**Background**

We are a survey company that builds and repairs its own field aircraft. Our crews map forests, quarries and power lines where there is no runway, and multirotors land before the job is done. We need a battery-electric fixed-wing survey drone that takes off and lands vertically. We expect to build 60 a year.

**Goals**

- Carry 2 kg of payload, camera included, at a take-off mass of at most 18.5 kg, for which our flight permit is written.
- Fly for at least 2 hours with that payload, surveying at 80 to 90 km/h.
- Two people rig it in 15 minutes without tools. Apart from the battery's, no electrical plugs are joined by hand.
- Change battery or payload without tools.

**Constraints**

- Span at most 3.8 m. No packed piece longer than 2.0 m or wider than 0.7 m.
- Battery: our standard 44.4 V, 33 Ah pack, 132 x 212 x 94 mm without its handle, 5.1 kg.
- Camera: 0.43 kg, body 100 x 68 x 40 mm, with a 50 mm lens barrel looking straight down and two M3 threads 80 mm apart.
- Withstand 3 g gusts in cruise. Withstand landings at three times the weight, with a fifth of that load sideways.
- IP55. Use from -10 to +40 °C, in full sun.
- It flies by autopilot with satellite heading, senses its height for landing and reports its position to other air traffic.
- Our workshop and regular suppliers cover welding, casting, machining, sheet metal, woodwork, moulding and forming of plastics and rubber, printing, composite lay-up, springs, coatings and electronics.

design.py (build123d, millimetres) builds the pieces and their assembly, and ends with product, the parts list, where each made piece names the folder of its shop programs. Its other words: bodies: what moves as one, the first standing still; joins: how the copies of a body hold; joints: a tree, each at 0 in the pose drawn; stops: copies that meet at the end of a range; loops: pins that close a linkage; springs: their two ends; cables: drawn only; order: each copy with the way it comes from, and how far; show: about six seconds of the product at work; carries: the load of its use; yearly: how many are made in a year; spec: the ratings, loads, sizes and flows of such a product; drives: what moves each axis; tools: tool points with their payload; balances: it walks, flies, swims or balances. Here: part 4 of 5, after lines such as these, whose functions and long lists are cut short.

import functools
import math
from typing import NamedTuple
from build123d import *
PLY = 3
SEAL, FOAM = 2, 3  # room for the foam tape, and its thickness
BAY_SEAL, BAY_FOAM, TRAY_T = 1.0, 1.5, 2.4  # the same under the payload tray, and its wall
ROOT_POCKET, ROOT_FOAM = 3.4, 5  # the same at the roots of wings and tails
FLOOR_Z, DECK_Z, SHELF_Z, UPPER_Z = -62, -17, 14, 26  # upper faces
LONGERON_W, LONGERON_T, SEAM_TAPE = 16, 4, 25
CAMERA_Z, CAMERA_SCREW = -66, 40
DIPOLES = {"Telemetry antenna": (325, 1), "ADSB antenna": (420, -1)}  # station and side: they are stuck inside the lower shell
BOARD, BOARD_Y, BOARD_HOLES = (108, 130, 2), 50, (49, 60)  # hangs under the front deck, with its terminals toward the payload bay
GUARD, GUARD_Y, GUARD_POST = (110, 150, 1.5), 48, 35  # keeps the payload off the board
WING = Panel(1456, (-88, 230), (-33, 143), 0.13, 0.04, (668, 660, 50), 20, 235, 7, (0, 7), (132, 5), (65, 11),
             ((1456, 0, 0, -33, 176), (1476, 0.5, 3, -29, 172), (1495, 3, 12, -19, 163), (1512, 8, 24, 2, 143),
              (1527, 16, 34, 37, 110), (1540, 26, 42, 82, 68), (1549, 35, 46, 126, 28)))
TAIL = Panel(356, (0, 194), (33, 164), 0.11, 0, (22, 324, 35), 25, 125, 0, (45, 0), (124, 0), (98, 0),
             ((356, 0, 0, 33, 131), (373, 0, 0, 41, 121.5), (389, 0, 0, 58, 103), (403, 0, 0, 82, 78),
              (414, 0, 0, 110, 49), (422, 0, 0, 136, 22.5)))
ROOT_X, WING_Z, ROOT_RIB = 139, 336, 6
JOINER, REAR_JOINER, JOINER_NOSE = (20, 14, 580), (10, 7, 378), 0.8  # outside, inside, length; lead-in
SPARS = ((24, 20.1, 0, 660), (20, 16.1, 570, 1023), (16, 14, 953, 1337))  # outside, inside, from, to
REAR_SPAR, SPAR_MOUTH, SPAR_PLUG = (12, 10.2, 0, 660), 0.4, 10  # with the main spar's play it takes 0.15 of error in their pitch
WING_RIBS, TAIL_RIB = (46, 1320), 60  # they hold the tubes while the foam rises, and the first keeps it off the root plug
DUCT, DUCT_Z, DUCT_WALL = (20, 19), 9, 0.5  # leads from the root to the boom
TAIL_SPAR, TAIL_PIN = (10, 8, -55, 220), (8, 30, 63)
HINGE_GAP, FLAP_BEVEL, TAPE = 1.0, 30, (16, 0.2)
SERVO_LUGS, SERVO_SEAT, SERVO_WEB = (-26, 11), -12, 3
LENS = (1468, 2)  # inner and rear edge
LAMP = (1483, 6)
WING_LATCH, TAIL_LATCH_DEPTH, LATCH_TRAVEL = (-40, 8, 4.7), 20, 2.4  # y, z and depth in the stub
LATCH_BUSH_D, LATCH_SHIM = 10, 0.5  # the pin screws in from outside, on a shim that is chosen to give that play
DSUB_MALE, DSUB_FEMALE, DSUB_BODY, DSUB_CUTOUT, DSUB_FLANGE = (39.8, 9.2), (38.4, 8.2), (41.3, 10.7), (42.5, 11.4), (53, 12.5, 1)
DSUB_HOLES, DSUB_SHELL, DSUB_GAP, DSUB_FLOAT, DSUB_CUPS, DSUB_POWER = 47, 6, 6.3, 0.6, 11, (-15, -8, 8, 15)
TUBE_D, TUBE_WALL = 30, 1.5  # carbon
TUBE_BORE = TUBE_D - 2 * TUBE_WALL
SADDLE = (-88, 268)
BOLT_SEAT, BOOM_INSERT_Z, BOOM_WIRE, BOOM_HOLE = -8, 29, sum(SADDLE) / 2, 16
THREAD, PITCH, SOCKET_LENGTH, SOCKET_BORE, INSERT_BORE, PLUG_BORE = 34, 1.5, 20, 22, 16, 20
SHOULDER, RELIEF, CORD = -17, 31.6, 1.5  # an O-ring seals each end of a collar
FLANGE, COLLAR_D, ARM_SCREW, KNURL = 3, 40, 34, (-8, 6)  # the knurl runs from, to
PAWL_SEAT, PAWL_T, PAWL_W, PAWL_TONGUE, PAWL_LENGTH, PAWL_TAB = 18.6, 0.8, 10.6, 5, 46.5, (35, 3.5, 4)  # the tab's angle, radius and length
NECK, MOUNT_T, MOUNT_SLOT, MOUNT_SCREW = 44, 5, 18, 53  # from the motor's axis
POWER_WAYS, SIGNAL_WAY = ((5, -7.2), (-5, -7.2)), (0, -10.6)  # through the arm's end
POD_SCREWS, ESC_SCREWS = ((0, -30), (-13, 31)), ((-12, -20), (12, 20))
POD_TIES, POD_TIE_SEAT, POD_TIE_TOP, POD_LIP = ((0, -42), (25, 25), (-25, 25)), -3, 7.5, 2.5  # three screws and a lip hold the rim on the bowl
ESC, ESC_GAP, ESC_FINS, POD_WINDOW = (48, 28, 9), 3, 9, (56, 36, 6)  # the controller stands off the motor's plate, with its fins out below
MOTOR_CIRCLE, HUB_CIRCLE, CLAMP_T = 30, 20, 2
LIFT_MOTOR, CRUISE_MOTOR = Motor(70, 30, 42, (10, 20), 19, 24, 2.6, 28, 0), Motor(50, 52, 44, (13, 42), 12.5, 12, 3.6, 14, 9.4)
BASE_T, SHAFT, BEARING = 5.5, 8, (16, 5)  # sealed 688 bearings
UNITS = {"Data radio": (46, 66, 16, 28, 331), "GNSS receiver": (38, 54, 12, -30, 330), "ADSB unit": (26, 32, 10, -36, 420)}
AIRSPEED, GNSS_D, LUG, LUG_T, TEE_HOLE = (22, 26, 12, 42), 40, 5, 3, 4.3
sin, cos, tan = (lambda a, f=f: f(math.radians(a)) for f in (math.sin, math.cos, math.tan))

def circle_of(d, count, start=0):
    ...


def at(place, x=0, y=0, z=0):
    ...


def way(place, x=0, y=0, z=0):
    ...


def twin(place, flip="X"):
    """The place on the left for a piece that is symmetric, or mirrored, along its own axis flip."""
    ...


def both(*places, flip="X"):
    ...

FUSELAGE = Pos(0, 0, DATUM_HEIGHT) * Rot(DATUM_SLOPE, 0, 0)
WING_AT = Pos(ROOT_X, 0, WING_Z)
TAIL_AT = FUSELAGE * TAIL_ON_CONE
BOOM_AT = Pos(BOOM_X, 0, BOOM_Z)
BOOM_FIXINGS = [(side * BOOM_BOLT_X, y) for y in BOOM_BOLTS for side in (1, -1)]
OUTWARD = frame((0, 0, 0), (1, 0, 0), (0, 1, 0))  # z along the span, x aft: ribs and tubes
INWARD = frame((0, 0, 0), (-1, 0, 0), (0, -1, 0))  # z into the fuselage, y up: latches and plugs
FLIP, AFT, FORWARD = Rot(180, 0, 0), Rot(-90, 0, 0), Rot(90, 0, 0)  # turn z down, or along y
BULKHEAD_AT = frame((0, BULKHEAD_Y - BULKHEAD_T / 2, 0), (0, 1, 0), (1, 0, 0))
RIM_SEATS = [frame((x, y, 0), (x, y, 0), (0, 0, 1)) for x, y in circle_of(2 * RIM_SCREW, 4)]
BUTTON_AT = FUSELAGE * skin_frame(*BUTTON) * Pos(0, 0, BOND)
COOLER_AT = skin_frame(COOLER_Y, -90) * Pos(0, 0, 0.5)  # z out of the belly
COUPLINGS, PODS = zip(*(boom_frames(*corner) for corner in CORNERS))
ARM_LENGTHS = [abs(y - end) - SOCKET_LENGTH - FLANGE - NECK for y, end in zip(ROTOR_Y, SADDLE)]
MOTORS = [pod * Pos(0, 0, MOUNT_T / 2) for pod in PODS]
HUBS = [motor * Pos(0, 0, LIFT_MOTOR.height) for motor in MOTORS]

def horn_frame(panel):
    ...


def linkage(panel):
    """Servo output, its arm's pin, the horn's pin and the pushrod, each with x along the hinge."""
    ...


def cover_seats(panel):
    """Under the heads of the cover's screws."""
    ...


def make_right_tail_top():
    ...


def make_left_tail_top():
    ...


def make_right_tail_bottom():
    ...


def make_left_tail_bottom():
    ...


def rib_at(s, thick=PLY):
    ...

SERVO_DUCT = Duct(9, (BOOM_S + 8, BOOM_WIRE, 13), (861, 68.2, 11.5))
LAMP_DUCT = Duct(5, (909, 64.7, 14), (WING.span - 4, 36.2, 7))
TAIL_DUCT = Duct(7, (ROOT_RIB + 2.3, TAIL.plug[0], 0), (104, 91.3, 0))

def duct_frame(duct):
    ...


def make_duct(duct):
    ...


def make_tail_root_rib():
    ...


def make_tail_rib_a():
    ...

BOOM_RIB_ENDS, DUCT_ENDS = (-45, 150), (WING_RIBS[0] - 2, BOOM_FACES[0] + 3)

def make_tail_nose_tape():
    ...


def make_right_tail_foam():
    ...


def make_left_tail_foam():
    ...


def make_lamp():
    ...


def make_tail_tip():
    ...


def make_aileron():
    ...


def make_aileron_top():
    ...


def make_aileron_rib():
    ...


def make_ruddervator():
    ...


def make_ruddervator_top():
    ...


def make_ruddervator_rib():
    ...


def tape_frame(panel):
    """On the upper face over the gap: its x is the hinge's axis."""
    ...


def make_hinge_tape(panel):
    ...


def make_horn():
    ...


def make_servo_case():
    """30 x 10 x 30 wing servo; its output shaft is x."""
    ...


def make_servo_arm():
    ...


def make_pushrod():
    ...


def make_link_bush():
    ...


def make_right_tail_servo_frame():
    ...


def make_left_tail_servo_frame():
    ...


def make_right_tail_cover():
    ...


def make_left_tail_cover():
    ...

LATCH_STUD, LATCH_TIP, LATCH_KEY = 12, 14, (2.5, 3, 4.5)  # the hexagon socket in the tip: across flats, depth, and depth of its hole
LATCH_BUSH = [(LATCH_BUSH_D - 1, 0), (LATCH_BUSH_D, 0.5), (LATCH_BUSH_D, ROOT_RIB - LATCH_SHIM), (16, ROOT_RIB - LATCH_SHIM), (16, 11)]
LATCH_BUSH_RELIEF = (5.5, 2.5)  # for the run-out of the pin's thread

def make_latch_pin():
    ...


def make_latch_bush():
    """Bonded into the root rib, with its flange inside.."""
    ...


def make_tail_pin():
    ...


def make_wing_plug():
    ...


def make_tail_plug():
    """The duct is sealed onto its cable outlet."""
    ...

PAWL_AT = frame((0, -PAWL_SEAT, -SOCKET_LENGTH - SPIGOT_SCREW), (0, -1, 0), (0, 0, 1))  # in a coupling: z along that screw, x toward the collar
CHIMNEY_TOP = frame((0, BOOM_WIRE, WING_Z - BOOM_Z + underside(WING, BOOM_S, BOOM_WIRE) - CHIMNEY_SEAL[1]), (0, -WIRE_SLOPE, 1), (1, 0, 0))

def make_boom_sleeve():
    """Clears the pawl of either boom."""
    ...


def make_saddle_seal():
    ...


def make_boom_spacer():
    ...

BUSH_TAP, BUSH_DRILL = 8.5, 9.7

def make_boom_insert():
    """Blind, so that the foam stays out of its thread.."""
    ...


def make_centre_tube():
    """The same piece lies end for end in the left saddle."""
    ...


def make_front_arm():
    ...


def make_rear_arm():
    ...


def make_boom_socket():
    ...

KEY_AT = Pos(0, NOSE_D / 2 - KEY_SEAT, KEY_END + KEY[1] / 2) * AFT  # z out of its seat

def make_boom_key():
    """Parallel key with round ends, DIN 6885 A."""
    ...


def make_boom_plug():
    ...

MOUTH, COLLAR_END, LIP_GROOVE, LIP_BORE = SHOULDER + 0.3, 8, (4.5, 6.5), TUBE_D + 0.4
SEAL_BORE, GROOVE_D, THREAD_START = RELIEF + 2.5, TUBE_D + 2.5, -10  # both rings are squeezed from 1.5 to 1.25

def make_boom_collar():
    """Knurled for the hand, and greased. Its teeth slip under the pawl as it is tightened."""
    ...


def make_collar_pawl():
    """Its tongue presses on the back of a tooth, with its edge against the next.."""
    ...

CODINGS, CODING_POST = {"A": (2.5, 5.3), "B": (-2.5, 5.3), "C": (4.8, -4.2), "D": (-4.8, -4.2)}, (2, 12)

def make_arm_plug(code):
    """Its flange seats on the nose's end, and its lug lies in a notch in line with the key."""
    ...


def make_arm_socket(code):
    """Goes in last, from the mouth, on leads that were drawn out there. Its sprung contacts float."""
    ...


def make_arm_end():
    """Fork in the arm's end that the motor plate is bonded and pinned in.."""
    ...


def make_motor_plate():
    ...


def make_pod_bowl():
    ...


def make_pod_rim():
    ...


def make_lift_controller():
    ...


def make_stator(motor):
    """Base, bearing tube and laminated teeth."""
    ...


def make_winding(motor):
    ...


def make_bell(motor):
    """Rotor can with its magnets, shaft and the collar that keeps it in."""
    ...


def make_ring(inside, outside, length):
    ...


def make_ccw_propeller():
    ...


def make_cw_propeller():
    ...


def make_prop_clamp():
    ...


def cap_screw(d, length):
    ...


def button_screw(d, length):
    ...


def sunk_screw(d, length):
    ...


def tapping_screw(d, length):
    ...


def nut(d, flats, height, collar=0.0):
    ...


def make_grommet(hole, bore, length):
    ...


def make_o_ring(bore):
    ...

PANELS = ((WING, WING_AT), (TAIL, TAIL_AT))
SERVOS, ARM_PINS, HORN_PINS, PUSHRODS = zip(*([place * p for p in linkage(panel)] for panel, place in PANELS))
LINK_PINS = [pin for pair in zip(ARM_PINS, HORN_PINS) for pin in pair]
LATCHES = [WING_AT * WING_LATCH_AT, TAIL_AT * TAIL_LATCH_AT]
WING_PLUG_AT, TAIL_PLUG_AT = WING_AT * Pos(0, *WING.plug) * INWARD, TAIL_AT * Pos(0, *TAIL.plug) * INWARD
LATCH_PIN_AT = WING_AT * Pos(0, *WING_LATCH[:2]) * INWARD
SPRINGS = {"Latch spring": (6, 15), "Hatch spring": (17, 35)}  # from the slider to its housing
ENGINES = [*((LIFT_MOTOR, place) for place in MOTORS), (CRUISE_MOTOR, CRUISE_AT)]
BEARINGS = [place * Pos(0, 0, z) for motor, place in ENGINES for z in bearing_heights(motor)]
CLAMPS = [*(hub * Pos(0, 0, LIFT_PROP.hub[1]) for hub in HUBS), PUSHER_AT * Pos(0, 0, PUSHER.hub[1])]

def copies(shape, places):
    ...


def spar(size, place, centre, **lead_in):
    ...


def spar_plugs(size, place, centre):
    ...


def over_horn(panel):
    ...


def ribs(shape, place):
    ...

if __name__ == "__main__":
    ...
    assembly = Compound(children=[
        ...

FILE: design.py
        *spar((*DUCT, *DUCT_ENDS), WING_AT, (BOOM_WIRE, DUCT_Z)),  # Cable duct
        *copies(make_duct(SERVO_DUCT), both(WING_AT * duct_frame(SERVO_DUCT))),  # Servo duct
        *copies(make_duct(LAMP_DUCT), both(WING_AT * duct_frame(LAMP_DUCT))),  # Lamp duct
        *copies(make_wing_plug(), both(WING_PLUG_AT)),  # Wing plug
        *copies(button_screw(3, 12), both(*[WING_PLUG_AT * Pos(x * DSUB_HOLES / 2, 0, DSUB_FLANGE[2]) for x in (1, -1)])),  # Plug screw
        *copies(nut(3, 5.5, 2.4, 1.6), both(*[WING_PLUG_AT * Pos(x * DSUB_HOLES / 2, 0, -ROOT_RIB) * FLIP for x in (1, -1)])),  # Plug nut
        *copies(make_latch_pin(), both(LATCH_PIN_AT)),  # Latch pin
        *copies(make_ring(5, 10, LATCH_SHIM), both(LATCH_PIN_AT * FLIP)),  # Latch shim
        *copies(make_latch_bush(), both(LATCH_PIN_AT * Pos(0, 0, -LATCH_SHIM) * FLIP)),  # Latch bush
        *copies(make_lamp(), both(WING_AT * Pos(LAMP[0], LENS[1], LAMP[1]) * FORWARD)),  # Lamp
        *copies(make_aileron(), both(WING_AT * tape_frame(WING))),  # Aileron
        *copies(make_aileron_top(), both(WING_AT * tape_frame(WING))),  # Aileron top
        *copies(make_aileron_rib(), both(WING_AT * over_horn(WING))),  # Aileron rib
        *copies(make_hinge_tape(WING), both(WING_AT * tape_frame(WING))),  # Aileron hinge
        *copies(make_centre_tube(), [BOOM_AT, twin(BOOM_AT * Pos(0, 2 * BOOM_WIRE, 0)) * Rot(0, 0, 180)]),  # Centre tube
        *copies(make_boom_sleeve(), both(BOOM_AT)),  # Boom sleeve
        *copies(make_saddle_seal(), both(BOOM_AT * CHIMNEY_TOP)),  # Saddle seal
        *copies(make_boom_insert(), both(*[BOOM_AT * Pos(x, y, BOOM_INSERT_Z) for x, y in BOOM_FIXINGS])),  # Boom insert
        *copies(make_boom_spacer(), both(*[BOOM_AT * Pos(x, y, BOLT_SEAT) for x, y in BOOM_FIXINGS])),  # Boom spacer
        *copies(make_ring(4.3, 9, 0.8), both(*[BOOM_AT * Pos(x, y, BOLT_SEAT) * FLIP for x, y in BOOM_FIXINGS])),  # Boom washer
        *copies(make_grommet(BOOM_HOLE, 13, 4), both(BOOM_AT * Pos(0, BOOM_WIRE, TUBE_D / 2 + 0.1) * FLIP)),  # Boom grommet
        *copies(cap_screw(4, 45), both(*[BOOM_AT * Pos(x, y, BOLT_SEAT - 0.8) * FLIP for x, y in BOOM_FIXINGS])),  # Boom bolt
        *copies(make_boom_socket(), COUPLINGS),  # Boom socket
        *copies(make_collar_pawl(), [p * PAWL_AT for p in COUPLINGS]),  # Collar pawl
        *copies(button_screw(3, 10), [p * PAWL_AT * Pos(0, 0, PAWL_T) for p in COUPLINGS]),  # Spigot screw
        *copies(make_boom_plug(), COUPLINGS),  # Boom plug
        COUPLINGS[0] * make_arm_socket("A"),  # Arm socket A-1
        COUPLINGS[0] * make_arm_plug("A"),  # Arm plug A-1
        COUPLINGS[1] * make_arm_socket("B"),  # Arm socket B-1
        COUPLINGS[1] * make_arm_plug("B"),  # Arm plug B-1
        COUPLINGS[2] * make_arm_socket("C"),  # Arm socket C-1
        COUPLINGS[2] * make_arm_plug("C"),  # Arm plug C-1
        COUPLINGS[3] * make_arm_socket("D"),  # Arm socket D-1
        COUPLINGS[3] * make_arm_plug("D"),  # Arm plug D-1
        *copies(make_boom_key(), [p * KEY_AT for p in COUPLINGS]),  # Boom key
        *copies(make_boom_collar(), COUPLINGS),  # Boom collar
        *copies(make_o_ring(31.5), [p * Pos(0, 0, SHOULDER + CORD + 0.3) for p in COUPLINGS]),  # Collar ring
        *copies(make_o_ring(TUBE_D), [p * Pos(0, 0, sum(LIP_GROOVE) / 2) for p in COUPLINGS]),  # Lip ring
        *copies(make_front_arm(), [p * Pos(0, 0, FLANGE) for p in COUPLINGS[::2]]),  # Front arm
        *copies(make_rear_arm(), [p * Pos(0, 0, FLANGE) for p in COUPLINGS[1::2]]),  # Rear arm
        *copies(button_screw(3, 5), [p * Pos(0, TUBE_D / 2, ARM_SCREW) * AFT for p in COUPLINGS]),  # Arm screw
        *copies(make_arm_end(), [p * Pos(0, NECK, 0) * FORWARD for p in PODS]),  # Arm end
        *copies(make_ring(4.4, 6.4, 24), [p * Pos(0, NECK, 0) * FORWARD * Pos(x, y, -22) for p in PODS for x, y in POWER_WAYS]),  # Cable sleeve
        *copies(make_motor_plate(), PODS),  # Motor plate
        *copies(button_screw(3, 16), [p * Pos(0, MOUNT_SCREW, TUBE_D / 2) for p in PODS]),  # Fork screw
        *copies(make_stator(LIFT_MOTOR), MOTORS),  # Lift stator
        *copies(make_winding(LIFT_MOTOR), MOTORS),  # Lift winding
        *copies(make_bell(LIFT_MOTOR), MOTORS),  # Lift bell
        *copies(make_ring(10.7, *BEARING), BEARINGS[:8]),  # Lift outer race
        *copies(make_ring(SHAFT, 10.6, BEARING[1]), BEARINGS[:8]),  # Lift inner race
        *copies(sunk_screw(4, 10), [p * Pos(x, y, -MOUNT_T / 2) * FLIP for p in PODS for x, y in circle_of(MOTOR_CIRCLE, 4, 45)]),  # Motor screw
        *copies(make_lift_controller(), [p * Pos(0, 0, -MOUNT_T / 2) for p in PODS]),  # Lift controller
        *copies(button_screw(3, 10), [p * Pos(x, y, -MOUNT_T / 2 - ESC_GAP - LUG_T) * FLIP for p in PODS for x, y in ESC_SCREWS]),  # Controller screw
        *copies(make_pod_bowl(), PODS),  # Pod bowl
        *copies(make_pod_rim(), PODS),  # Pod rim
        *copies(button_screw(3, 8), [p * Pos(x, y, -MOUNT_T / 2 - 3) * FLIP for p in PODS for x, y in POD_SCREWS]),  # Pod screw
        *copies(tapping_screw(2.9, 9.5), [p * Pos(x, y, POD_TIE_SEAT) * FLIP for p in PODS for x, y in POD_TIES]),  # Pod tie screw
        *copies(make_cw_propeller(), HUBS[::3]),  # CW propeller
        *copies(make_ccw_propeller(), HUBS[1:3]),  # CCW propeller
        *copies(make_prop_clamp(), CLAMPS),  # Prop clamp
        *copies(button_screw(3, 16), [p * Pos(x, y, CLAMP_T) for p in CLAMPS[:4] for x, y in circle_of(HUB_CIRCLE, 4, 45)]),  # Prop screw
        TAIL_AT * make_right_tail_top(),  # Right tail top-1
        TAIL_AT * make_right_tail_bottom(),  # Right tail bottom-1
        TAIL_AT * make_right_tail_cover(),  # Right tail cover-1
        TAIL_AT * make_right_tail_servo_frame(),  # Right tail servo frame-1
        TAIL_AT * make_right_tail_foam(),  # Right tail foam-1
        twin(TAIL_AT) * make_left_tail_top(),  # Left tail top-1
        twin(TAIL_AT) * make_left_tail_bottom(),  # Left tail bottom-1
        twin(TAIL_AT) * make_left_tail_cover(),  # Left tail cover-1
        twin(TAIL_AT) * make_left_tail_servo_frame(),  # Left tail servo frame-1
        twin(TAIL_AT) * make_left_tail_foam(),  # Left tail foam-1
        *ribs(make_tail_tip(), TAIL_AT),  # Tail tip
        *spar(TAIL_SPAR, TAIL_AT, TAIL.spar),  # Tail spar
        *spar_plugs(TAIL_SPAR, TAIL_AT, TAIL.spar),  # Tail spar plug
        *copies(make_duct(TAIL_DUCT), both(TAIL_AT * duct_frame(TAIL_DUCT))),  # Tail duct
        *copies(make_tail_pin(), both(TAIL_AT * Pos(0, *TAIL.rear) * INWARD)),  # Tail pin
        *ribs(make_tail_root_rib(), TAIL_AT * rib_at(0, ROOT_RIB)),  # Tail root rib
        *ribs(make_tail_rib_a(), TAIL_AT * rib_at(TAIL_RIB)),  # Tail rib A
        *ribs(make_tail_nose_tape(), TAIL_AT),  # Tail nose tape
        *copies(make_tail_plug(), both(TAIL_PLUG_AT)),  # Tail plug
        *copies(make_ruddervator(), both(TAIL_AT * tape_frame(TAIL))),  # Ruddervator
        *copies(make_ruddervator_top(), both(TAIL_AT * tape_frame(TAIL))),  # Ruddervator top
        *copies(make_ruddervator_rib(), both(TAIL_AT * over_horn(TAIL))),  # Ruddervator rib
        *copies(make_hinge_tape(TAIL), both(TAIL_AT * tape_frame(TAIL))),  # Ruddervator hinge
        *copies(make_servo_case(), both(*SERVOS, flip="Z")),  # Servo case
        *copies(make_servo_arm(), both(*SERVOS, flip="Y")),  # Servo arm
        *copies(cap_screw(2, 8), both(*[p * Pos(SERVO_SEAT + 2, y, 0) * OUTWARD for p in SERVOS for y in SERVO_LUGS])),  # Servo screw
        *copies(nut(2, 4, 1.6), both(*[p * Pos(SERVO_SEAT - SERVO_WEB, y, 0) * INWARD for p in SERVOS for y in SERVO_LUGS])),  # Servo nut
        *copies(tapping_screw(2.2, 6.5), both(*[place * Pos(seat) * FLIP for panel, place in PANELS for seat in cover_seats(panel)])),  # Cover screw
        *copies(make_horn(), both(*[place * horn_frame(panel) for panel, place in PANELS])),  # Horn
        *copies(make_pushrod(), both(*PUSHRODS)),  # Pushrod
        *copies(make_link_bush(), both(*[p * Pos(1.5, 0, 0) * OUTWARD for p in LINK_PINS])),  # Link bush
        *copies(cap_screw(2, 10), both(*[p * Pos(5.5, 0, 0) * OUTWARD for p in LINK_PINS])),  # Link screw
        *copies(nut(2, 4, 1.6), both(*[p * Pos(-1.5, 0, 0) * INWARD for p in LINK_PINS])),  # Link nut
    ])


# ---------------------------------------------------------------- the product

def made(material, finish, *names):
    return {name: {"folder": name.lower().replace(" ", "_"), "material": material, "finish": finish} for name in names}


def handed(*names):
    return [f"{side} {name}" for name in names for side in ("Right", "Left")]


def bought(what, finish, grams, material="plastic", **more):
    return {"bought": what, "finish": finish, "grams": grams, "material": material, **more}


def carbon(outside, inside, length, more="", finish="dark grey plastic"):
    grams = round(math.pi / 4 * (outside ** 2 - inside ** 2) * length * 1.55e-3)
    return bought(f"carbon fibre tube {outside} x {inside:g} x {length}{more}", finish, grams, "carbon fibre")


def tapped(d, pitch, places, z0, z1, male=False):
    return [{"male": male, "d": d, "pitch": pitch, "from": [x, y, z0], "to": [x, y, z1]} for x, y in places]


def motor_parts(name, what, motor, finish, grams):
    return {f"{name} stator": bought(what, "dark grey paint", grams[0], "aluminium", threads=tapped(4, 0.7, circle_of(MOTOR_CIRCLE, 4, 45), 0, BASE_T)),
            f"{name} winding": bought(what, "black plastic", grams[1], "copper"),  # potted
            f"{name} outer race": bought(what, "steel", 3, "steel"), f"{name} inner race": bought(what, "steel", 1, "steel"),
            f"{name} bell": bought(what, finish, grams[2], "aluminium", threads=tapped(3, 0.5, circle_of(HUB_CIRCLE, 4, 45), motor.height, motor.height - 7))}


def pick(name, k=0, count=1):
    """The k-th set of count copies."""
    return [f"{name}-{k * count + i + 1}" for i in range(count)]


def one(name, k=0):
    return f"{name}-{k + 1}"


def xyz(v):
    return [round(c, 4) for c in v]


WHITE, DARK = "white paint", "dark grey paint"
HATCH_BOW_NAMES = [f"Hatch bow {k}" for k in "ABCDE"]
SERVO = "sealed digital wing servo 30 x 10 x 30, IP67, 7.4 V, 1.05 N m, metal gears, with arm"
pieces = {
    **made("ASA", WHITE, "Lower shell", "Upper shell", "Battery hatch", "Rear hatch", "Aileron", "Aileron top", "Ruddervator", "Ruddervator top",
           *handed("upper skin", "inner skin", "outer skin", "tail top", "tail bottom")),
    **made("PA12", WHITE, "Nose", "Tail cone", "Fin", "Gear pad", "Payload tray", "Pod bowl", "Pod rim", "Tail tip", "Boom sleeve",
           *handed("stub", "wing tip", "saddle", "wing cover", "tail cover")),
    **made("PA12", "grey paint", "Latch case", *handed("front clip", "rear clip")),
    **made("PA12", "light grey plastic", "Gear block", "Fin block", "Bay frame", "Cooler frame", "Horn", "Aileron rib", "Ruddervator rib",
           *handed("boom rib", "wing servo frame", "tail servo frame")),
    **made("PP V0", "black plastic", "Board guard"),
    **made("resin", "grey plastic", *handed("lens")),
    **made("plywood", "plywood", "Nose frame", "Battery frame", "Spar frame", "Tail frame", "Battery floor", "Front deck", "Rear deck", "Shelf", "Wing carrier", "Longeron",
           "Front gear frame", "Rear gear frame", *HATCH_BOW_NAMES, "Wing rib A", "Wing rib B", "Tail rib A"),
    **made("plywood", DARK, "Wing root rib", "Tail root rib"),
    **made("aluminium 6061-T6", "aluminium", "Gear plate", "Arm end", "Motor plate", "Bulkhead plate", "Hatch bolt", "Boom spacer"),
    **made("aluminium 6061-T6", "dark grey anodised aluminium", "Boom socket", "Boom plug", "Boom collar", "Probe bush", "Prop clamp"),
    **made("aluminium 7075-T6", "dark grey anodised aluminium", "Tail pin", "Wing latch", "Tail latch"),
    **made("aluminium 7075-T6", DARK, "Gear bow"),
    **made("aluminium 7075-T6", "aluminium", "Boom insert", "Latch bush"),
    **made("stainless spring steel 301", "stainless steel", "Collar pawl"),
    **made("foam", "dark grey rubber", "Tail seal"),
    **made("stainless steel 303", "stainless steel", "Latch pin"),
    **made("stainless steel 304", "stainless steel", "Latch spring", "Hatch spring"),
    **made("brass C360", "brass", "Link bush"),
    **made("rubber EPDM", "black rubber", "Foot"),
    **made("pine", "pine", "Battery stop"),
    **made("FR4", "green plastic", "Power board"),
    **motor_parts("Lift", "brushless outrunner motor 70 x 30, 170 rpm/V, 44 V, 1.9 kW, potted windings, sealed bearings", LIFT_MOTOR, DARK, (125, 65, 110)),
    **motor_parts("Cruise", "brushless outrunner motor 50 x 52, 200 rpm/V, 44 V, 1.8 kW, potted windings, sealed bearings", CRUISE_MOTOR, "grey paint", (185, 80, 135)),
    "CW propeller": bought("carbon propeller 22 x 7.2, clockwise", DARK, 45, "carbon fibre"),
    "CCW propeller": bought("carbon propeller 22 x 7.2, anticlockwise", DARK, 45, "carbon fibre"),
    "Pusher": bought("beech pusher propeller 18 x 10", "teak", 75, "beech"),
    "Servo case": bought(SERVO, "dark grey plastic", 23, "aluminium"), "Servo arm": bought(SERVO, "black plastic", 3),
    "Pushrod": bought("M2 pushrod with two rod ends, 56 between eyes", "stainless steel", 2, "stainless steel"),
    "Aileron hinge": bought("aramid hinge tape 16 wide, bias-cut", "white plastic", 3, "fabric", flexible=True),
    "Ruddervator hinge": bought("aramid hinge tape 16 wide, bias-cut, short", "white plastic", 1.5, "fabric", flexible=True),
    "Main joiner": carbon(*JOINER, ", ground h8"), "Rear joiner": carbon(*REAR_JOINER, ", ground h8"),
    **{name: carbon(d, bore, end - start, ", telescoping grade: ground h8, mandrel bore H9")
       for name, (d, bore, start, end) in zip(("Inner spar", "Middle spar", "Outer spar", "Rear spar", "Tail spar"), (*SPARS, REAR_SPAR, TAIL_SPAR))},
    **{name: bought(f"closed-cell foam plug {size[1]:.0f} x {SPAR_PLUG}", "dark grey rubber", 0.1, "foam")
       for name, size in (("Outer spar plug", SPARS[2]), ("Rear spar plug", REAR_SPAR), ("Tail spar plug", TAIL_SPAR))},
    "Centre tube": carbon(TUBE_D, TUBE_BORE, SADDLE[1] - SADDLE[0], ", roll-wrapped, drilled"),
    **{name: carbon(TUBE_D, TUBE_BORE, length, ", roll-wrapped, drilled, white", WHITE) for name, length in zip(("Front arm", "Rear arm"), ARM_LENGTHS)},
    # Only cloth, tape and resin are bought. By hand, the liners are laid up and cured rigid in the open skins, the tapes go in wet, and the foam is poured.
    **{name: bought("biaxial carbon cloth 200 g/m2, with epoxy", "dark grey plastic", 50, "carbon fibre") for name in handed("upper liner", "lower liner")},
    **{name: bought(f"glass tape {wide} wide, with epoxy", "white fabric", grams, "fabric", flexible=True)
       for names, wide, grams in ((handed("seam tape"), SEAM_TAPE, 12), (handed("nose tape"), 30, 13), (["Tail nose tape"], 30, 4)) for name in names},
    **{name: bought("two-part polyurethane pouring resin, rises freely to rigid foam of 35 kg/m3", "beige plastic", grams, "resin")
       for names, grams in ((handed("wing foam"), 250), (handed("tail foam"), 21)) for name in names},
    "Cable duct": bought("polypropylene tube 20 x 19", "white plastic", 10),
    **{name: bought(f"polycarbonate tube {duct.d} x {duct.d - 2 * DUCT_WALL:g}", "white plastic", grams)
       for name, duct, grams in (("Servo duct", SERVO_DUCT, 7), ("Lamp duct", LAMP_DUCT, 5), ("Tail duct", TAIL_DUCT, 1))},
    **{name: bought(f"self-adhesive soft silicone foam tape {wide} x {thick}", "dark grey rubber", grams, "foam")
       for name, wide, thick, grams in (("Battery hatch seal", 6, FOAM, 4), ("Rear hatch seal", 6, FOAM, 3), ("Root seal", 6, ROOT_FOAM, 0.8), ("Bay seal", 6, BAY_FOAM, 1),
                                        ("Cooler seal", 4, BAY_FOAM, 0.3))},
    "Saddle seal": bought("self-adhesive soft silicone foam washer 32 x 20 x 4", "dark grey rubber", 0.5, "foam"),
    **{name: bought("self-adhesive water-repellent vent mesh", "dark grey fabric", 0.5, "fabric", flexible=True) for name in ("Inlet mesh", "Outlet mesh")},
    "Battery": bought("solid-state lithium battery 12S 44.4 V 33 Ah with handle, balance board and thermistor", "dark blue plastic", 5100),
    "Strap": bought("hook and loop strap 20 wide", "black fabric", 12, "fabric", flexible=True),
    "Battery socket": bought("QS10 anti-spark socket, 180 A steady, 400 A briefly", "black plastic", 32), "Battery plug": bought("QS10 plug, 180 A steady, 400 A briefly", "black plastic", 28),
    "Power module": bought("power module 60 V 250 A, current sensor with fuse and two 5 V outputs", "black plastic", 70),
    "Autopilot": bought("autopilot with carrier board, 5 V", "orange plastic", 75),
    "Damper": bought("self-adhesive rubber damper 12 x 5", "blue rubber", 1, "rubber"),
    "Data radio": bought("video and data radio 12 V", "grey paint", 70, "aluminium"),
    "GNSS receiver": bought("dual-antenna RTK receiver 5 V", "black plastic", 35), "GNSS antenna": bought("self-adhesive GNSS patch antenna 40", "black plastic", 25),
    "ADSB unit": bought("ADS-B module 5 V", "black plastic", 12), "Arming switch": bought("sealed push button 12, 5 V", "red plastic", 6),
    "Airspeed sensor": bought("CAN airspeed sensor 5 V", "black plastic", 12), "Pitot tube": bought("pitot-static tube 6 x 98", "grey paint", 8, "aluminium"),
    "Range sensor": bought("time-of-flight range sensor 5 V", "black plastic", 12),
    "Antenna socket": bought("SMA bulkhead jack, IP67 unmated", "gold", 4, "brass"), "Video antenna": bought("dipole antenna 7 x 120", "black plastic", 10),
    "Telemetry antenna": bought("self-adhesive flexible dipole antenna, 900 MHz", "black plastic", 2, flexible=True),
    "ADSB antenna": bought("self-adhesive flexible dipole antenna, 1090 MHz", "black plastic", 2, flexible=True),
    "Camera": bought("mapping camera 12 V with lens", "black plastic", 430, threads=tapped(3, 0.5, [(CAMERA_SCREW, 0), (-CAMERA_SCREW, 0)], 0, 7)),
    "Window": bought("optical window 56 x 2", "clear", 12, "glass"),
    "Cruise controller": bought("potted brushless speed controller 12S 80 A, IP67, with flanged heat sink", "dark grey paint", 130, "aluminium"),
    "Lift controller": bought("potted brushless speed controller 12S 60 A, IP67, with heat sink", "dark grey paint", 60, "aluminium"),
    "Lamp": bought("navigation light LED 7.4 V 1 W", "clear", 2),
    "Wing plug": bought("D-sub 9W4 plug, four 55 A high-conductivity contacts", "black plastic", 18),
    "Wing socket": bought("D-sub 9W4 socket with float bushes, four 55 A high-conductivity contacts", "black plastic", 18),
    **{f"Arm {half} {code}": bought(f"potted {half} insert 16, coding {code}, 2 x 60 A and 2 signal contacts", "yellow plastic", 7) for half in ("plug", "socket") for code in CODINGS},
    "Latch shim": bought("shim ring DIN 988 5 x 10 x 0.5", "stainless steel", 0.2, "stainless steel"),
    "Boom key": bought("parallel key DIN 6885 A 3 x 3 x 12", "stainless steel", 0.8, "stainless steel"),
    "Tail plug": bought("potted blind-mate plug, 3 gold pins", "black plastic", 2), "Tail socket": bought("potted blind-mate socket, 3 gold pins", "black plastic", 2),
    "Cable sleeve": bought("silicone cable sleeve 6.4 x 4.4 x 24", "black rubber", 0.5, "silicone"),
    "Boom grommet": bought("rubber grommet 16 x 13", "black rubber", 0.5, "rubber"), "Cone grommet": bought("rubber grommet 12 x 9", "black rubber", 0.4, "rubber"),
    "Guard post": bought("hexagon spacer M3 x 35, male and female", "aluminium", 2.5, "aluminium",
                         threads=tapped(3, 0.5, [(0, 0)], 0, -6, True) + tapped(3, 0.5, [(0, 0)], GUARD_POST, GUARD_POST - 7)),
    "Tee nut": bought("tee nut M3, for bonding", "zinc steel", 0.6, "steel", threads=tapped(3, 0.5, [(0, 0)], 0.2 - PLY, 0.8)),
    "Thumb screw": bought("knurled thumb screw DIN 464 M4x16 with locking patch", "stainless steel", 7, "stainless steel", threads=tapped(4, 0.7, [(0, 0)], 0, -16, True)),
    # Metal screws and plain nuts are set with medium threadlocker, which is listed as no join
    **{name: {"bought": what} for what, names in {
        "ISO7380 M3x5": ["Arm screw"], "ISO7380 M3x6": ["Board screw"], "ISO7380 M3x8": ["Camera screw", "Cooler screw", "Pod screw", "Unit screw"],
        "ISO7380 M3x10": ["Controller screw", "Spigot screw"], "TAPPING 2.9x9.5": ["Pod tie screw"], "TAPPING 2.2x6.5": ["Cover screw"], "ORING 30x1.5": ["Lip ring"],
        "ISO7380 M3x16": ["Fork screw", "Prop screw"], "ISO10642 M3x8": ["Rim screw"], "ISO7380 M4x12": ["Bulkhead screw"], "ISO7380 M4x16": ["Fin screw"],
        "ISO7380 M4x35": ["Gear screw"], "ISO4762 M4x45": ["Boom bolt"], "ISO10642 M4x10": ["Motor screw"], "ISO4762 M3x25": ["Pusher screw"],
        "ISO4762 M2x8": ["Servo screw"], "ISO4762 M2x10": ["Link screw"], "TAPPING 2.9x13": ["Socket screw"], "ISO7380 M3x12": ["Plug screw"],
        "ISO4032 M2": ["Servo nut", "Link nut"], "ISO10511 M3": ["Plug nut"],
        "NYLON M3": ["Sealing washer"], "ORING 31.5x1.5": ["Collar ring"], "ISO7089 M4": ["Boom washer", "Bulkhead washer"],
        "INSERT M4x8": ["Belly insert"], "INSERT M3x6": ["Cooler insert"], "ISO2338 2x8": ["Latch dowel"]}.items() for name in names},
}
pieces["Boom socket"]["threads"] = tapped(THREAD, PITCH, [(0, 0)], 0, -14, True)
pieces["Boom collar"]["threads"] = tapped(THREAD, PITCH, [(0, 0)], THREAD_START, -1)
pieces["Latch pin"]["threads"] = tapped(5, 0.8, [(0, 0)], -LATCH_STUD, -3, True)
pieces["Latch bush"]["threads"] = tapped(5, 0.8, [(0, 0)], LATCH_BUSH_RELIEF[1], LATCH_BUSH[-1][1])
pieces["Boom insert"]["threads"] = tapped(4, 0.7, [(0, 0)], 0, BUSH_TAP)
pieces["Collar pawl"]["flexible"] = True

bodies, joins, joints, stops, loops, springs, drives, cables, order = {"fuselage": []}, [], [], [], [], [], [], [], []


def put(what, place, x=0, y=0, z=0, **more):
    """Comes from (x, y, z) in the frame place."""
    off = way(place, x, y, z)
    return {"put": [what] if isinstance(what, str) else what, "from": xyz(off.normalized()), "travel": round(off.length), **more}


def moved(what, place, *moves):
    """Leaves its place by several straight moves in the frame place."""
    return {"put": [what], "path": [xyz(way(place, *move)) for move in moves]}


def down_duct(duct, length, out):
    x, y, z = way(duct_frame(duct), z=length)
    return x * out, y, z


def group(name, first, *steps):
    return {"group": name, "steps": [{"put": [first] if isinstance(first, str) else first}, *steps]}


def join(how, piece, *others):
    joins.extend([piece, other, how] for other in others)


def joint(name, kind, on, place, axis, **more):
    joints.append({"name": name, "type": kind, "on": on, "moves": name, "at": xyz(at(place)), "axis": xyz(way(place, *axis)), **more})


# Supply rails
#   44.4 V, 60 A in hover, 171 A at full lift and 217 A briefly with the pusher: battery, QS10 plug (isolator), 6 AWG leads, power module (250 A fuse), power board.
#     The board has a 60 A fuse and two screw terminals for each motor. From there 12 AWG leads run to its controller: 15 A in hover and 43 A at most
#     for a lift motor, through the wing's D-sub and the arm's insert, and 46 A at most for the pusher. Each controller has three phase leads to its motor.
#   7.4 V, 5 A, twice: power board, straight to the wing and tail sockets of one side, for two servos and a lamp. The autopilot's sockets carry only their signals.
#   12 V, 3 A: power board, for radio and camera. Its plug is a Micro-Fit, and those of the 7.4 V rails are JST VH, so that they cannot be swapped.
#   5 V, 3 A, twice: power module, for the autopilot, which feeds receiver, airspeed, range and ADS-B sensors.
#   A lead that is drawn as one cable holds all the cores of its unit, and the small plugs and lugs at its ends are left out
#   The motors are sensorless and brake electrically. The arming switch and the radio's stop command cut all five throttle signals.
def cable(d, colour, body, place, *points, shift=Vector()):
    spots = [(at(place, *p) if len(p) == 3 else at(*p)) + shift for p in points]
    legs = [(b - a).normalized() for a, b in zip(spots, spots[1:])]
    ways = [legs[0], *((a + b).normalized() for a, b in zip(legs, legs[1:])), legs[-1]]
    cables.append({"d": d, "finish": f"{colour} rubber", "through": [[body, xyz(p), xyz(v)] for p, v in zip(spots, ways)]})


def s_bend(run, rise):
    """Points (along, aside) on two equal arcs that shift a lead sideways."""
    radius, turn = (run ** 2 + rise ** 2) / (4 * rise), 2 * math.degrees(math.atan(rise / run))
    half = [(radius * sin(turn * k / 3), radius * (1 - cos(turn * k / 3))) for k in range(3)]
    return [*half, (run / 2, rise / 2), *((run - along, rise - aside) for along, aside in half[::-1])]


PAIR, SERVO_CORES, MOTOR_LEAD, MAIN_LEAD = ("black", "red"), ("brown", "red", "orange"), 4, 8.5


def cores(d, colours, across, body, place, *points):
    """Cores that lie side by side, along the direction across of place."""
    for k, colour in enumerate(colours):
        cable(d, colour, body, place, *points, shift=way(place, *across) * d * (k - (len(colours) - 1) / 2))


def rotor(name, on, k, kind, airscrew, screws, rating):
    """Motor k with its bearings and propeller; gives the motor's pieces, and the steps that put the propeller on."""
    place, index = ENGINES[k][1], k % 4
    stator, winding, bell, clamp = one(f"{kind} stator", index), one(f"{kind} winding", index), one(f"{kind} bell", index), one("Prop clamp", k)
    outer, inner = pick(f"{kind} outer race", index, 2), pick(f"{kind} inner race", index, 2)
    bodies[name] = [bell, *inner, airscrew, clamp, *screws]
    bodies[on] += [stator, winding, *outer]
    joint(name, "hinge", on, place, (0, 0, 1))
    drives.append({"joint": name, "by": [stator, bell], **rating})
    return [stator, winding, bell, *outer, *inner], [put(airscrew, place, z=60), put(clamp, place, z=40), put(screws, place, z=40)]


def latch(name, slider, k, place):
    dowel_pin, spring = one("Latch dowel", k), one("Latch spring", k)
    bodies[name] = [slider]
    joint(name, "slide", "fuselage", place, (0, 1, 0), range=[0, LATCH_TRAVEL])
    stops.extend({"joint": name, "at": end, "between": [slider, dowel_pin]} for end in (0, LATCH_TRAVEL))
    springs.append({"copy": spring, "from": [name, xyz(at(place, y=SPRINGS["Latch spring"][0]))], "to": ["fuselage", xyz(at(place, y=SPRINGS["Latch spring"][1]))]})
    return [put(spring, place, y=-70), put(slider, place, y=-70), put(dowel_pin, place, z=-50)]

def control_surface(name, on, panel, k, place, piece, well, skins, cover, right):
    """Flap, servo and linkage; gives the groups of flap and servo, and the steps that follow the closing of the panel."""
    tray, top, block_copy, tape = (one(piece + part, k // 2) for part in ("", " top", " rib", " hinge"))
    hand = lambda p: p if right else twin(p)
    out = 1 if right else -1
    servo, pin, eye, _ = (hand(place * p) for p in linkage(panel))
    case, arm_copy, horn, pushrod = (one(n, k) for n in ("Servo case", "Servo arm", "Horn", "Pushrod"))
    bushes, screws, nuts = (pick(n, k, 2) for n in ("Link bush", "Link screw", "Link nut"))
    bodies[on] += [case, tape, well, cover, *pick("Servo screw", k, 2), *pick("Servo nut", k, 2), *pick("Cover screw", k, 4)]
    bodies.update({name: [tray, top, block_copy, horn, bushes[1], screws[1], nuts[1]], f"{name} servo": [arm_copy, bushes[0], screws[0], nuts[0]], f"{name} rod": [pushrod]})
    hinge = hand(place * tape_frame(panel) * Pos(0, 0, TAPE[1] / 2))
    joint(name, "hinge", on, hinge, (1, 0, 0), range=[-panel.throw, panel.throw], flexes=tape)
    joint(f"{name} servo", "hinge", on, servo, (1, 0, 0))
    joint(f"{name} rod", "hinge", f"{name} servo", pin, (1, 0, 0))
    loops.append({"between": [f"{name} rod", name], "at": xyz(at(eye)), "axis": xyz(way(eye, x=1))})
    drives.append({"joint": name, "by": [case, arm_copy], "rated": 0.5, "peak": 1.0, "speed": 300})
    join("glue", tape, skins[0], top)
    join("glue", tray, top, block_copy, horn)
    join("glue", top, block_copy)
    join("glue", well, *skins[:2])
    unit_group = group(f"{name} servo unit", cover, put([case, arm_copy], servo, z=40), put(pick("Servo screw", k, 2), servo, x=60 * out),
                       {"put": pick("Servo nut", k, 2), "path": [xyz(way(servo, x=-6 * out)), xyz(way(servo, z=30))]})
    flap_group = group(name, tray, put(block_copy, hinge, z=20), put(top, hinge, z=20))
    return [unit_group, flap_group], [put(f"@{name} servo unit", servo, z=-40), put(pick("Cover screw", k, 4), servo, z=-30), put(f"@{name}", hinge, y=80), put(tape, hinge, z=20),
                                      put(horn, hinge, z=-30), put(pushrod, servo, z=-30), put(bushes, servo, x=20 * out), put(screws, servo, x=25 * out), put(nuts, servo, x=-20 * out)]


# Fuselage: the shells close round the frames. What is screwed on goes in afterwards, through the hatches and the payload bay.
# Carriers and inner wing ribs are reamed to one pitch. Gauges hold the joiners' ends while the stubs are bonded, and the tail pins at their depth; the order leaves them out
F = FUSELAGE
tee_nuts = {"Rear deck-1": pick("Tee nut", 0, 6), "Shelf-1": pick("Tee nut", 3, 2), "Shelf-3": pick("Tee nut", 4, 2), "Front deck-1": pick("Tee nut", 0, 14)[10:]}
gear_frames, seam_tapes = ["Front gear frame-1", "Rear gear frame-1"], ["Right seam tape-1", "Left seam tape-1"]
frame_copies = ["Nose frame-1", "Battery frame-1", "Spar frame-1", "Tail frame-1"]
carriers, longerons, shells = pick("Wing carrier", 0, 2), pick("Longeron", 0, 2), ["Lower shell-1", "Upper shell-1"]
cruise_motor, pusher_steps = rotor("pusher", "fuselage", 4, "Cruise", "Pusher-1", pick("Pusher screw", 0, 4), {"rated": 1.2, "peak": 2.2, "speed": 49000})
cone_steps = []
for n, (name, out, hand) in enumerate((("right tail latch", 1, lambda p: p), ("left tail latch", -1, twin))):
    cone_steps += [put(one("Tail socket", n), hand(TAIL_AT), x=40 * out), put(one("Tail seal", n), hand(TAIL_AT), x=20 * out),
                   *latch(name, one("Tail latch", n), 2 * n + 1, hand(LATCHES[1]))]
order += [
    group("wing box", "Front deck-1", put(tee_nuts["Front deck-1"], F, z=30), put(carriers[0], F, x=30), put(carriers[1], F, x=-30)),
    group("module shelf", "Shelf-3", put(tee_nuts["Shelf-3"], F, z=-30), put("Power module-1", F, z=40), put(pick("Unit screw", 4, 2), F, z=40)),
    group("skeleton", "Battery frame-1", put("@wing box", F, y=30), put("Spar frame-1", F, y=30), put("Rear deck-1", F, y=30), put("Tail frame-1", F, y=30),
          put("Shelf-2", F, y=30), put("Battery floor-1", F, y=-30), put(pick("Battery stop", 0, 2), F, z=130), put("@module shelf", F, y=-30), put("Nose frame-1", F, y=-30),
          put("Shelf-1", F, y=-30), put(longerons[0], F, x=60), put(longerons[1], F, x=-60), put(seam_tapes[0], F, x=60), put(seam_tapes[1], F, x=-60),
          put(tee_nuts["Rear deck-1"] + tee_nuts["Shelf-1"], F, z=-130), put(pick("GNSS antenna", 0, 2), F, z=130), put(pick("Damper", 0, 4), F, z=130), put("Autopilot-1", F, z=130)),
    group("gear block", "Gear block-1", put("Gear plate-1", F, z=30), put(gear_frames[0], F, y=-30), put(gear_frames[1], F, y=30)),
    group("fin block", "Fin block-1", put(pick("Belly insert", 0, 4), F, z=-30)),
    group("bay frame", "Bay frame-1", put(pick("Belly insert", 2, 2), F, z=-30)),
    group("cooler frame", "Cooler frame-1", put(pick("Cooler insert", 0, 4), F * COOLER_AT, z=20)),
    {"put": ["Lower shell-1"]}, put("@gear block", F, z=130), put("@fin block", F, z=130), put("@bay frame", F, z=130), put("Range sensor-1", F, z=130),
    put("@cooler frame", F, z=130), put([*map(one, DIPOLES)], F, z=130),
    put("Video antenna-1", F, z=220), put("@skeleton", F, z=150),
    group("nose", "Nose-1", put("Probe bush-1", F, y=-50), put("Pitot tube-1", F, y=-130), put("Arming switch-1", BUTTON_AT, z=30),
          {"put": ["Inlet mesh-1"], "path": [xyz(way(F, z=12)), xyz(way(F, y=90))]}),
    put("@nose", F, z=150),
    group("tail cone", "Tail cone-1", *cone_steps, put("Cone grommet-1", F, y=95),
          {"put": ["Outlet mesh-1"], "path": [xyz(way(F, z=12)), xyz(way(F, y=-190))]}),
    put("@tail cone", F, z=150),
    put("Upper shell-1", F, z=150), put("Antenna socket-1", F, z=30), put(["Main joiner-1", "Rear joiner-1"], F, x=450),
    put([*map(one, UNITS), "Airspeed sensor-1"], F, z=130), put(pick("Unit screw", 0, 8), F, z=130),
    put("Cooler seal-1", F * COOLER_AT, z=20), put("Cruise controller-1", F * COOLER_AT, z=40), put(pick("Cooler screw", 0, 4), F * COOLER_AT, z=30),
    put("Power board-1", F, z=-150), put(pick("Guard post", 0, 4), F, z=-150), put("Board guard-1", F, z=-110), put(pick("Board screw", 0, 4), F, z=-110),
    group("cruise drive", "Bulkhead plate-1", put(cruise_motor, F, y=40), put(pick("Bulkhead washer", 0, 4), F, y=-20), put(pick("Bulkhead screw", 0, 4), F, y=-30)),
    put("@cruise drive", F, y=60), *(put(one("Rim screw", k), F * BULKHEAD_AT * seat, z=20) for k, seat in enumerate(RIM_SEATS)),
    group("gear", "Gear bow-1", put(pick("Foot", 0, 2), F, z=-30)), put("Gear pad-1", F, z=-30), put("@gear", F, z=-40), put(pick("Gear screw", 0, 4), F, z=-40),
    put("Fin-1", F, z=-150), put(pick("Fin screw", 0, 4), F, z=-40), put("Foot-3", F, z=-30),
    group("payload", "Payload tray-1", put("Window-1", F, z=60), put("Camera-1", F, z=80), put(pick("Sealing washer", 0, 2), F, z=-60), put(pick("Camera screw", 0, 2), F, z=-60)),
    put("Bay seal-1", F, z=-30), put("@payload", F, z=-100), put(pick("Thumb screw", 0, 2), F, z=-40)]
for copy in frame_copies + seam_tapes:
    join("glue", copy, *shells)
for copy in frame_copies + gear_frames:
    join("glue", copy, *longerons)
for copy in gear_frames:
    join("glue", copy, "Lower shell-1", "Gear block-1", "Battery floor-1")
for copy, tape in zip(longerons, seam_tapes):
    join("glue", copy, tape)
for copy, ends in (("Battery floor-1", (0, 1)), ("Rear deck-1", (2, 3)), ("Shelf-1", (0,)), ("Shelf-2", (3,)), ("Shelf-3", (1,)), (carriers[0], (1, 2)), (carriers[1], (1, 2))):
    join("glue", copy, *(frame_copies[k] for k in ends))
join("glue", "Front deck-1", *carriers)
for copy in ("Main joiner-1", "Rear joiner-1"):
    join("glue", copy, *carriers, "Right stub-1", "Left stub-1")
join("glue", "Lower shell-1", "Upper shell-1", "Nose-1", "Tail cone-1", "Gear block-1", "Fin block-1", "Bay frame-1", "Bay seal-1", "Cooler frame-1", "Range sensor-1", *map(one, DIPOLES))
join("glue", "Cooler frame-1", "Cooler seal-1")
join("glue", "Upper shell-1", "Nose-1", "Tail cone-1", "Right stub-1", "Left stub-1", "Antenna socket-1", "Battery hatch seal-1", "Rear hatch seal-1",
     "Right rear clip-1", "Left rear clip-1", *pick("Latch case", 0, 2))
join("glue", "Nose-1", "Probe bush-1", "Arming switch-1", "Inlet mesh-1", "Right front clip-1", "Left front clip-1")
join("glue", "Tail cone-1", "Outlet mesh-1", "Cone grommet-1")
for copy, other in (("Pitot tube-1", "Probe bush-1"), ("Window-1", "Payload tray-1"), ("Video antenna-1", "Fin block-1"), ("Battery socket-1", "Battery-1"), ("Fin block-1", "Tail frame-1"),
                    ("Gear block-1", "Battery floor-1"), ("Gear plate-1", "Gear block-1"), ("Foot-1", "Gear bow-1"), ("Foot-2", "Gear bow-1"), ("Foot-3", "Fin-1")):
    join("glue", copy, other)
join("glue", "Battery floor-1", *pick("Battery stop", 0, 2))
for host, nuts in tee_nuts.items():
    join("glue", host, *nuts)
for k in range(2):
    join("glue", one("GNSS antenna", k), one("Shelf", k))
for copy in pick("Damper", 0, 4):
    join("glue", copy, "Rear deck-1", "Autopilot-1")
for k, host in enumerate(["Fin block-1"] * 4 + ["Bay frame-1"] * 2):
    join("press", one("Belly insert", k), host)  # knurled, and melted in
join("press", "Cooler frame-1", *pick("Cooler insert", 0, 4))  # knurled, and melted in
join("press", "Battery plug-1", "Battery socket-1")  # held by its sprung contacts, and pulled by hand
for copy in pick("Strap", 0, 2):
    join("tie", copy, "Battery-1")  # closed by hook and loop
    join("glue", copy, "Battery floor-1")

field_steps, propeller_steps, ROOT_BAY = [], [], WING_RIBS[0] - DSUB_CUPS
TERMINAL_Z, RAIL_Z = UPPER_Z - PLY - BOARD[2] - 6, UPPER_Z - PLY - BOARD[2] - 10  # where leads leave the board's terminals and plugs
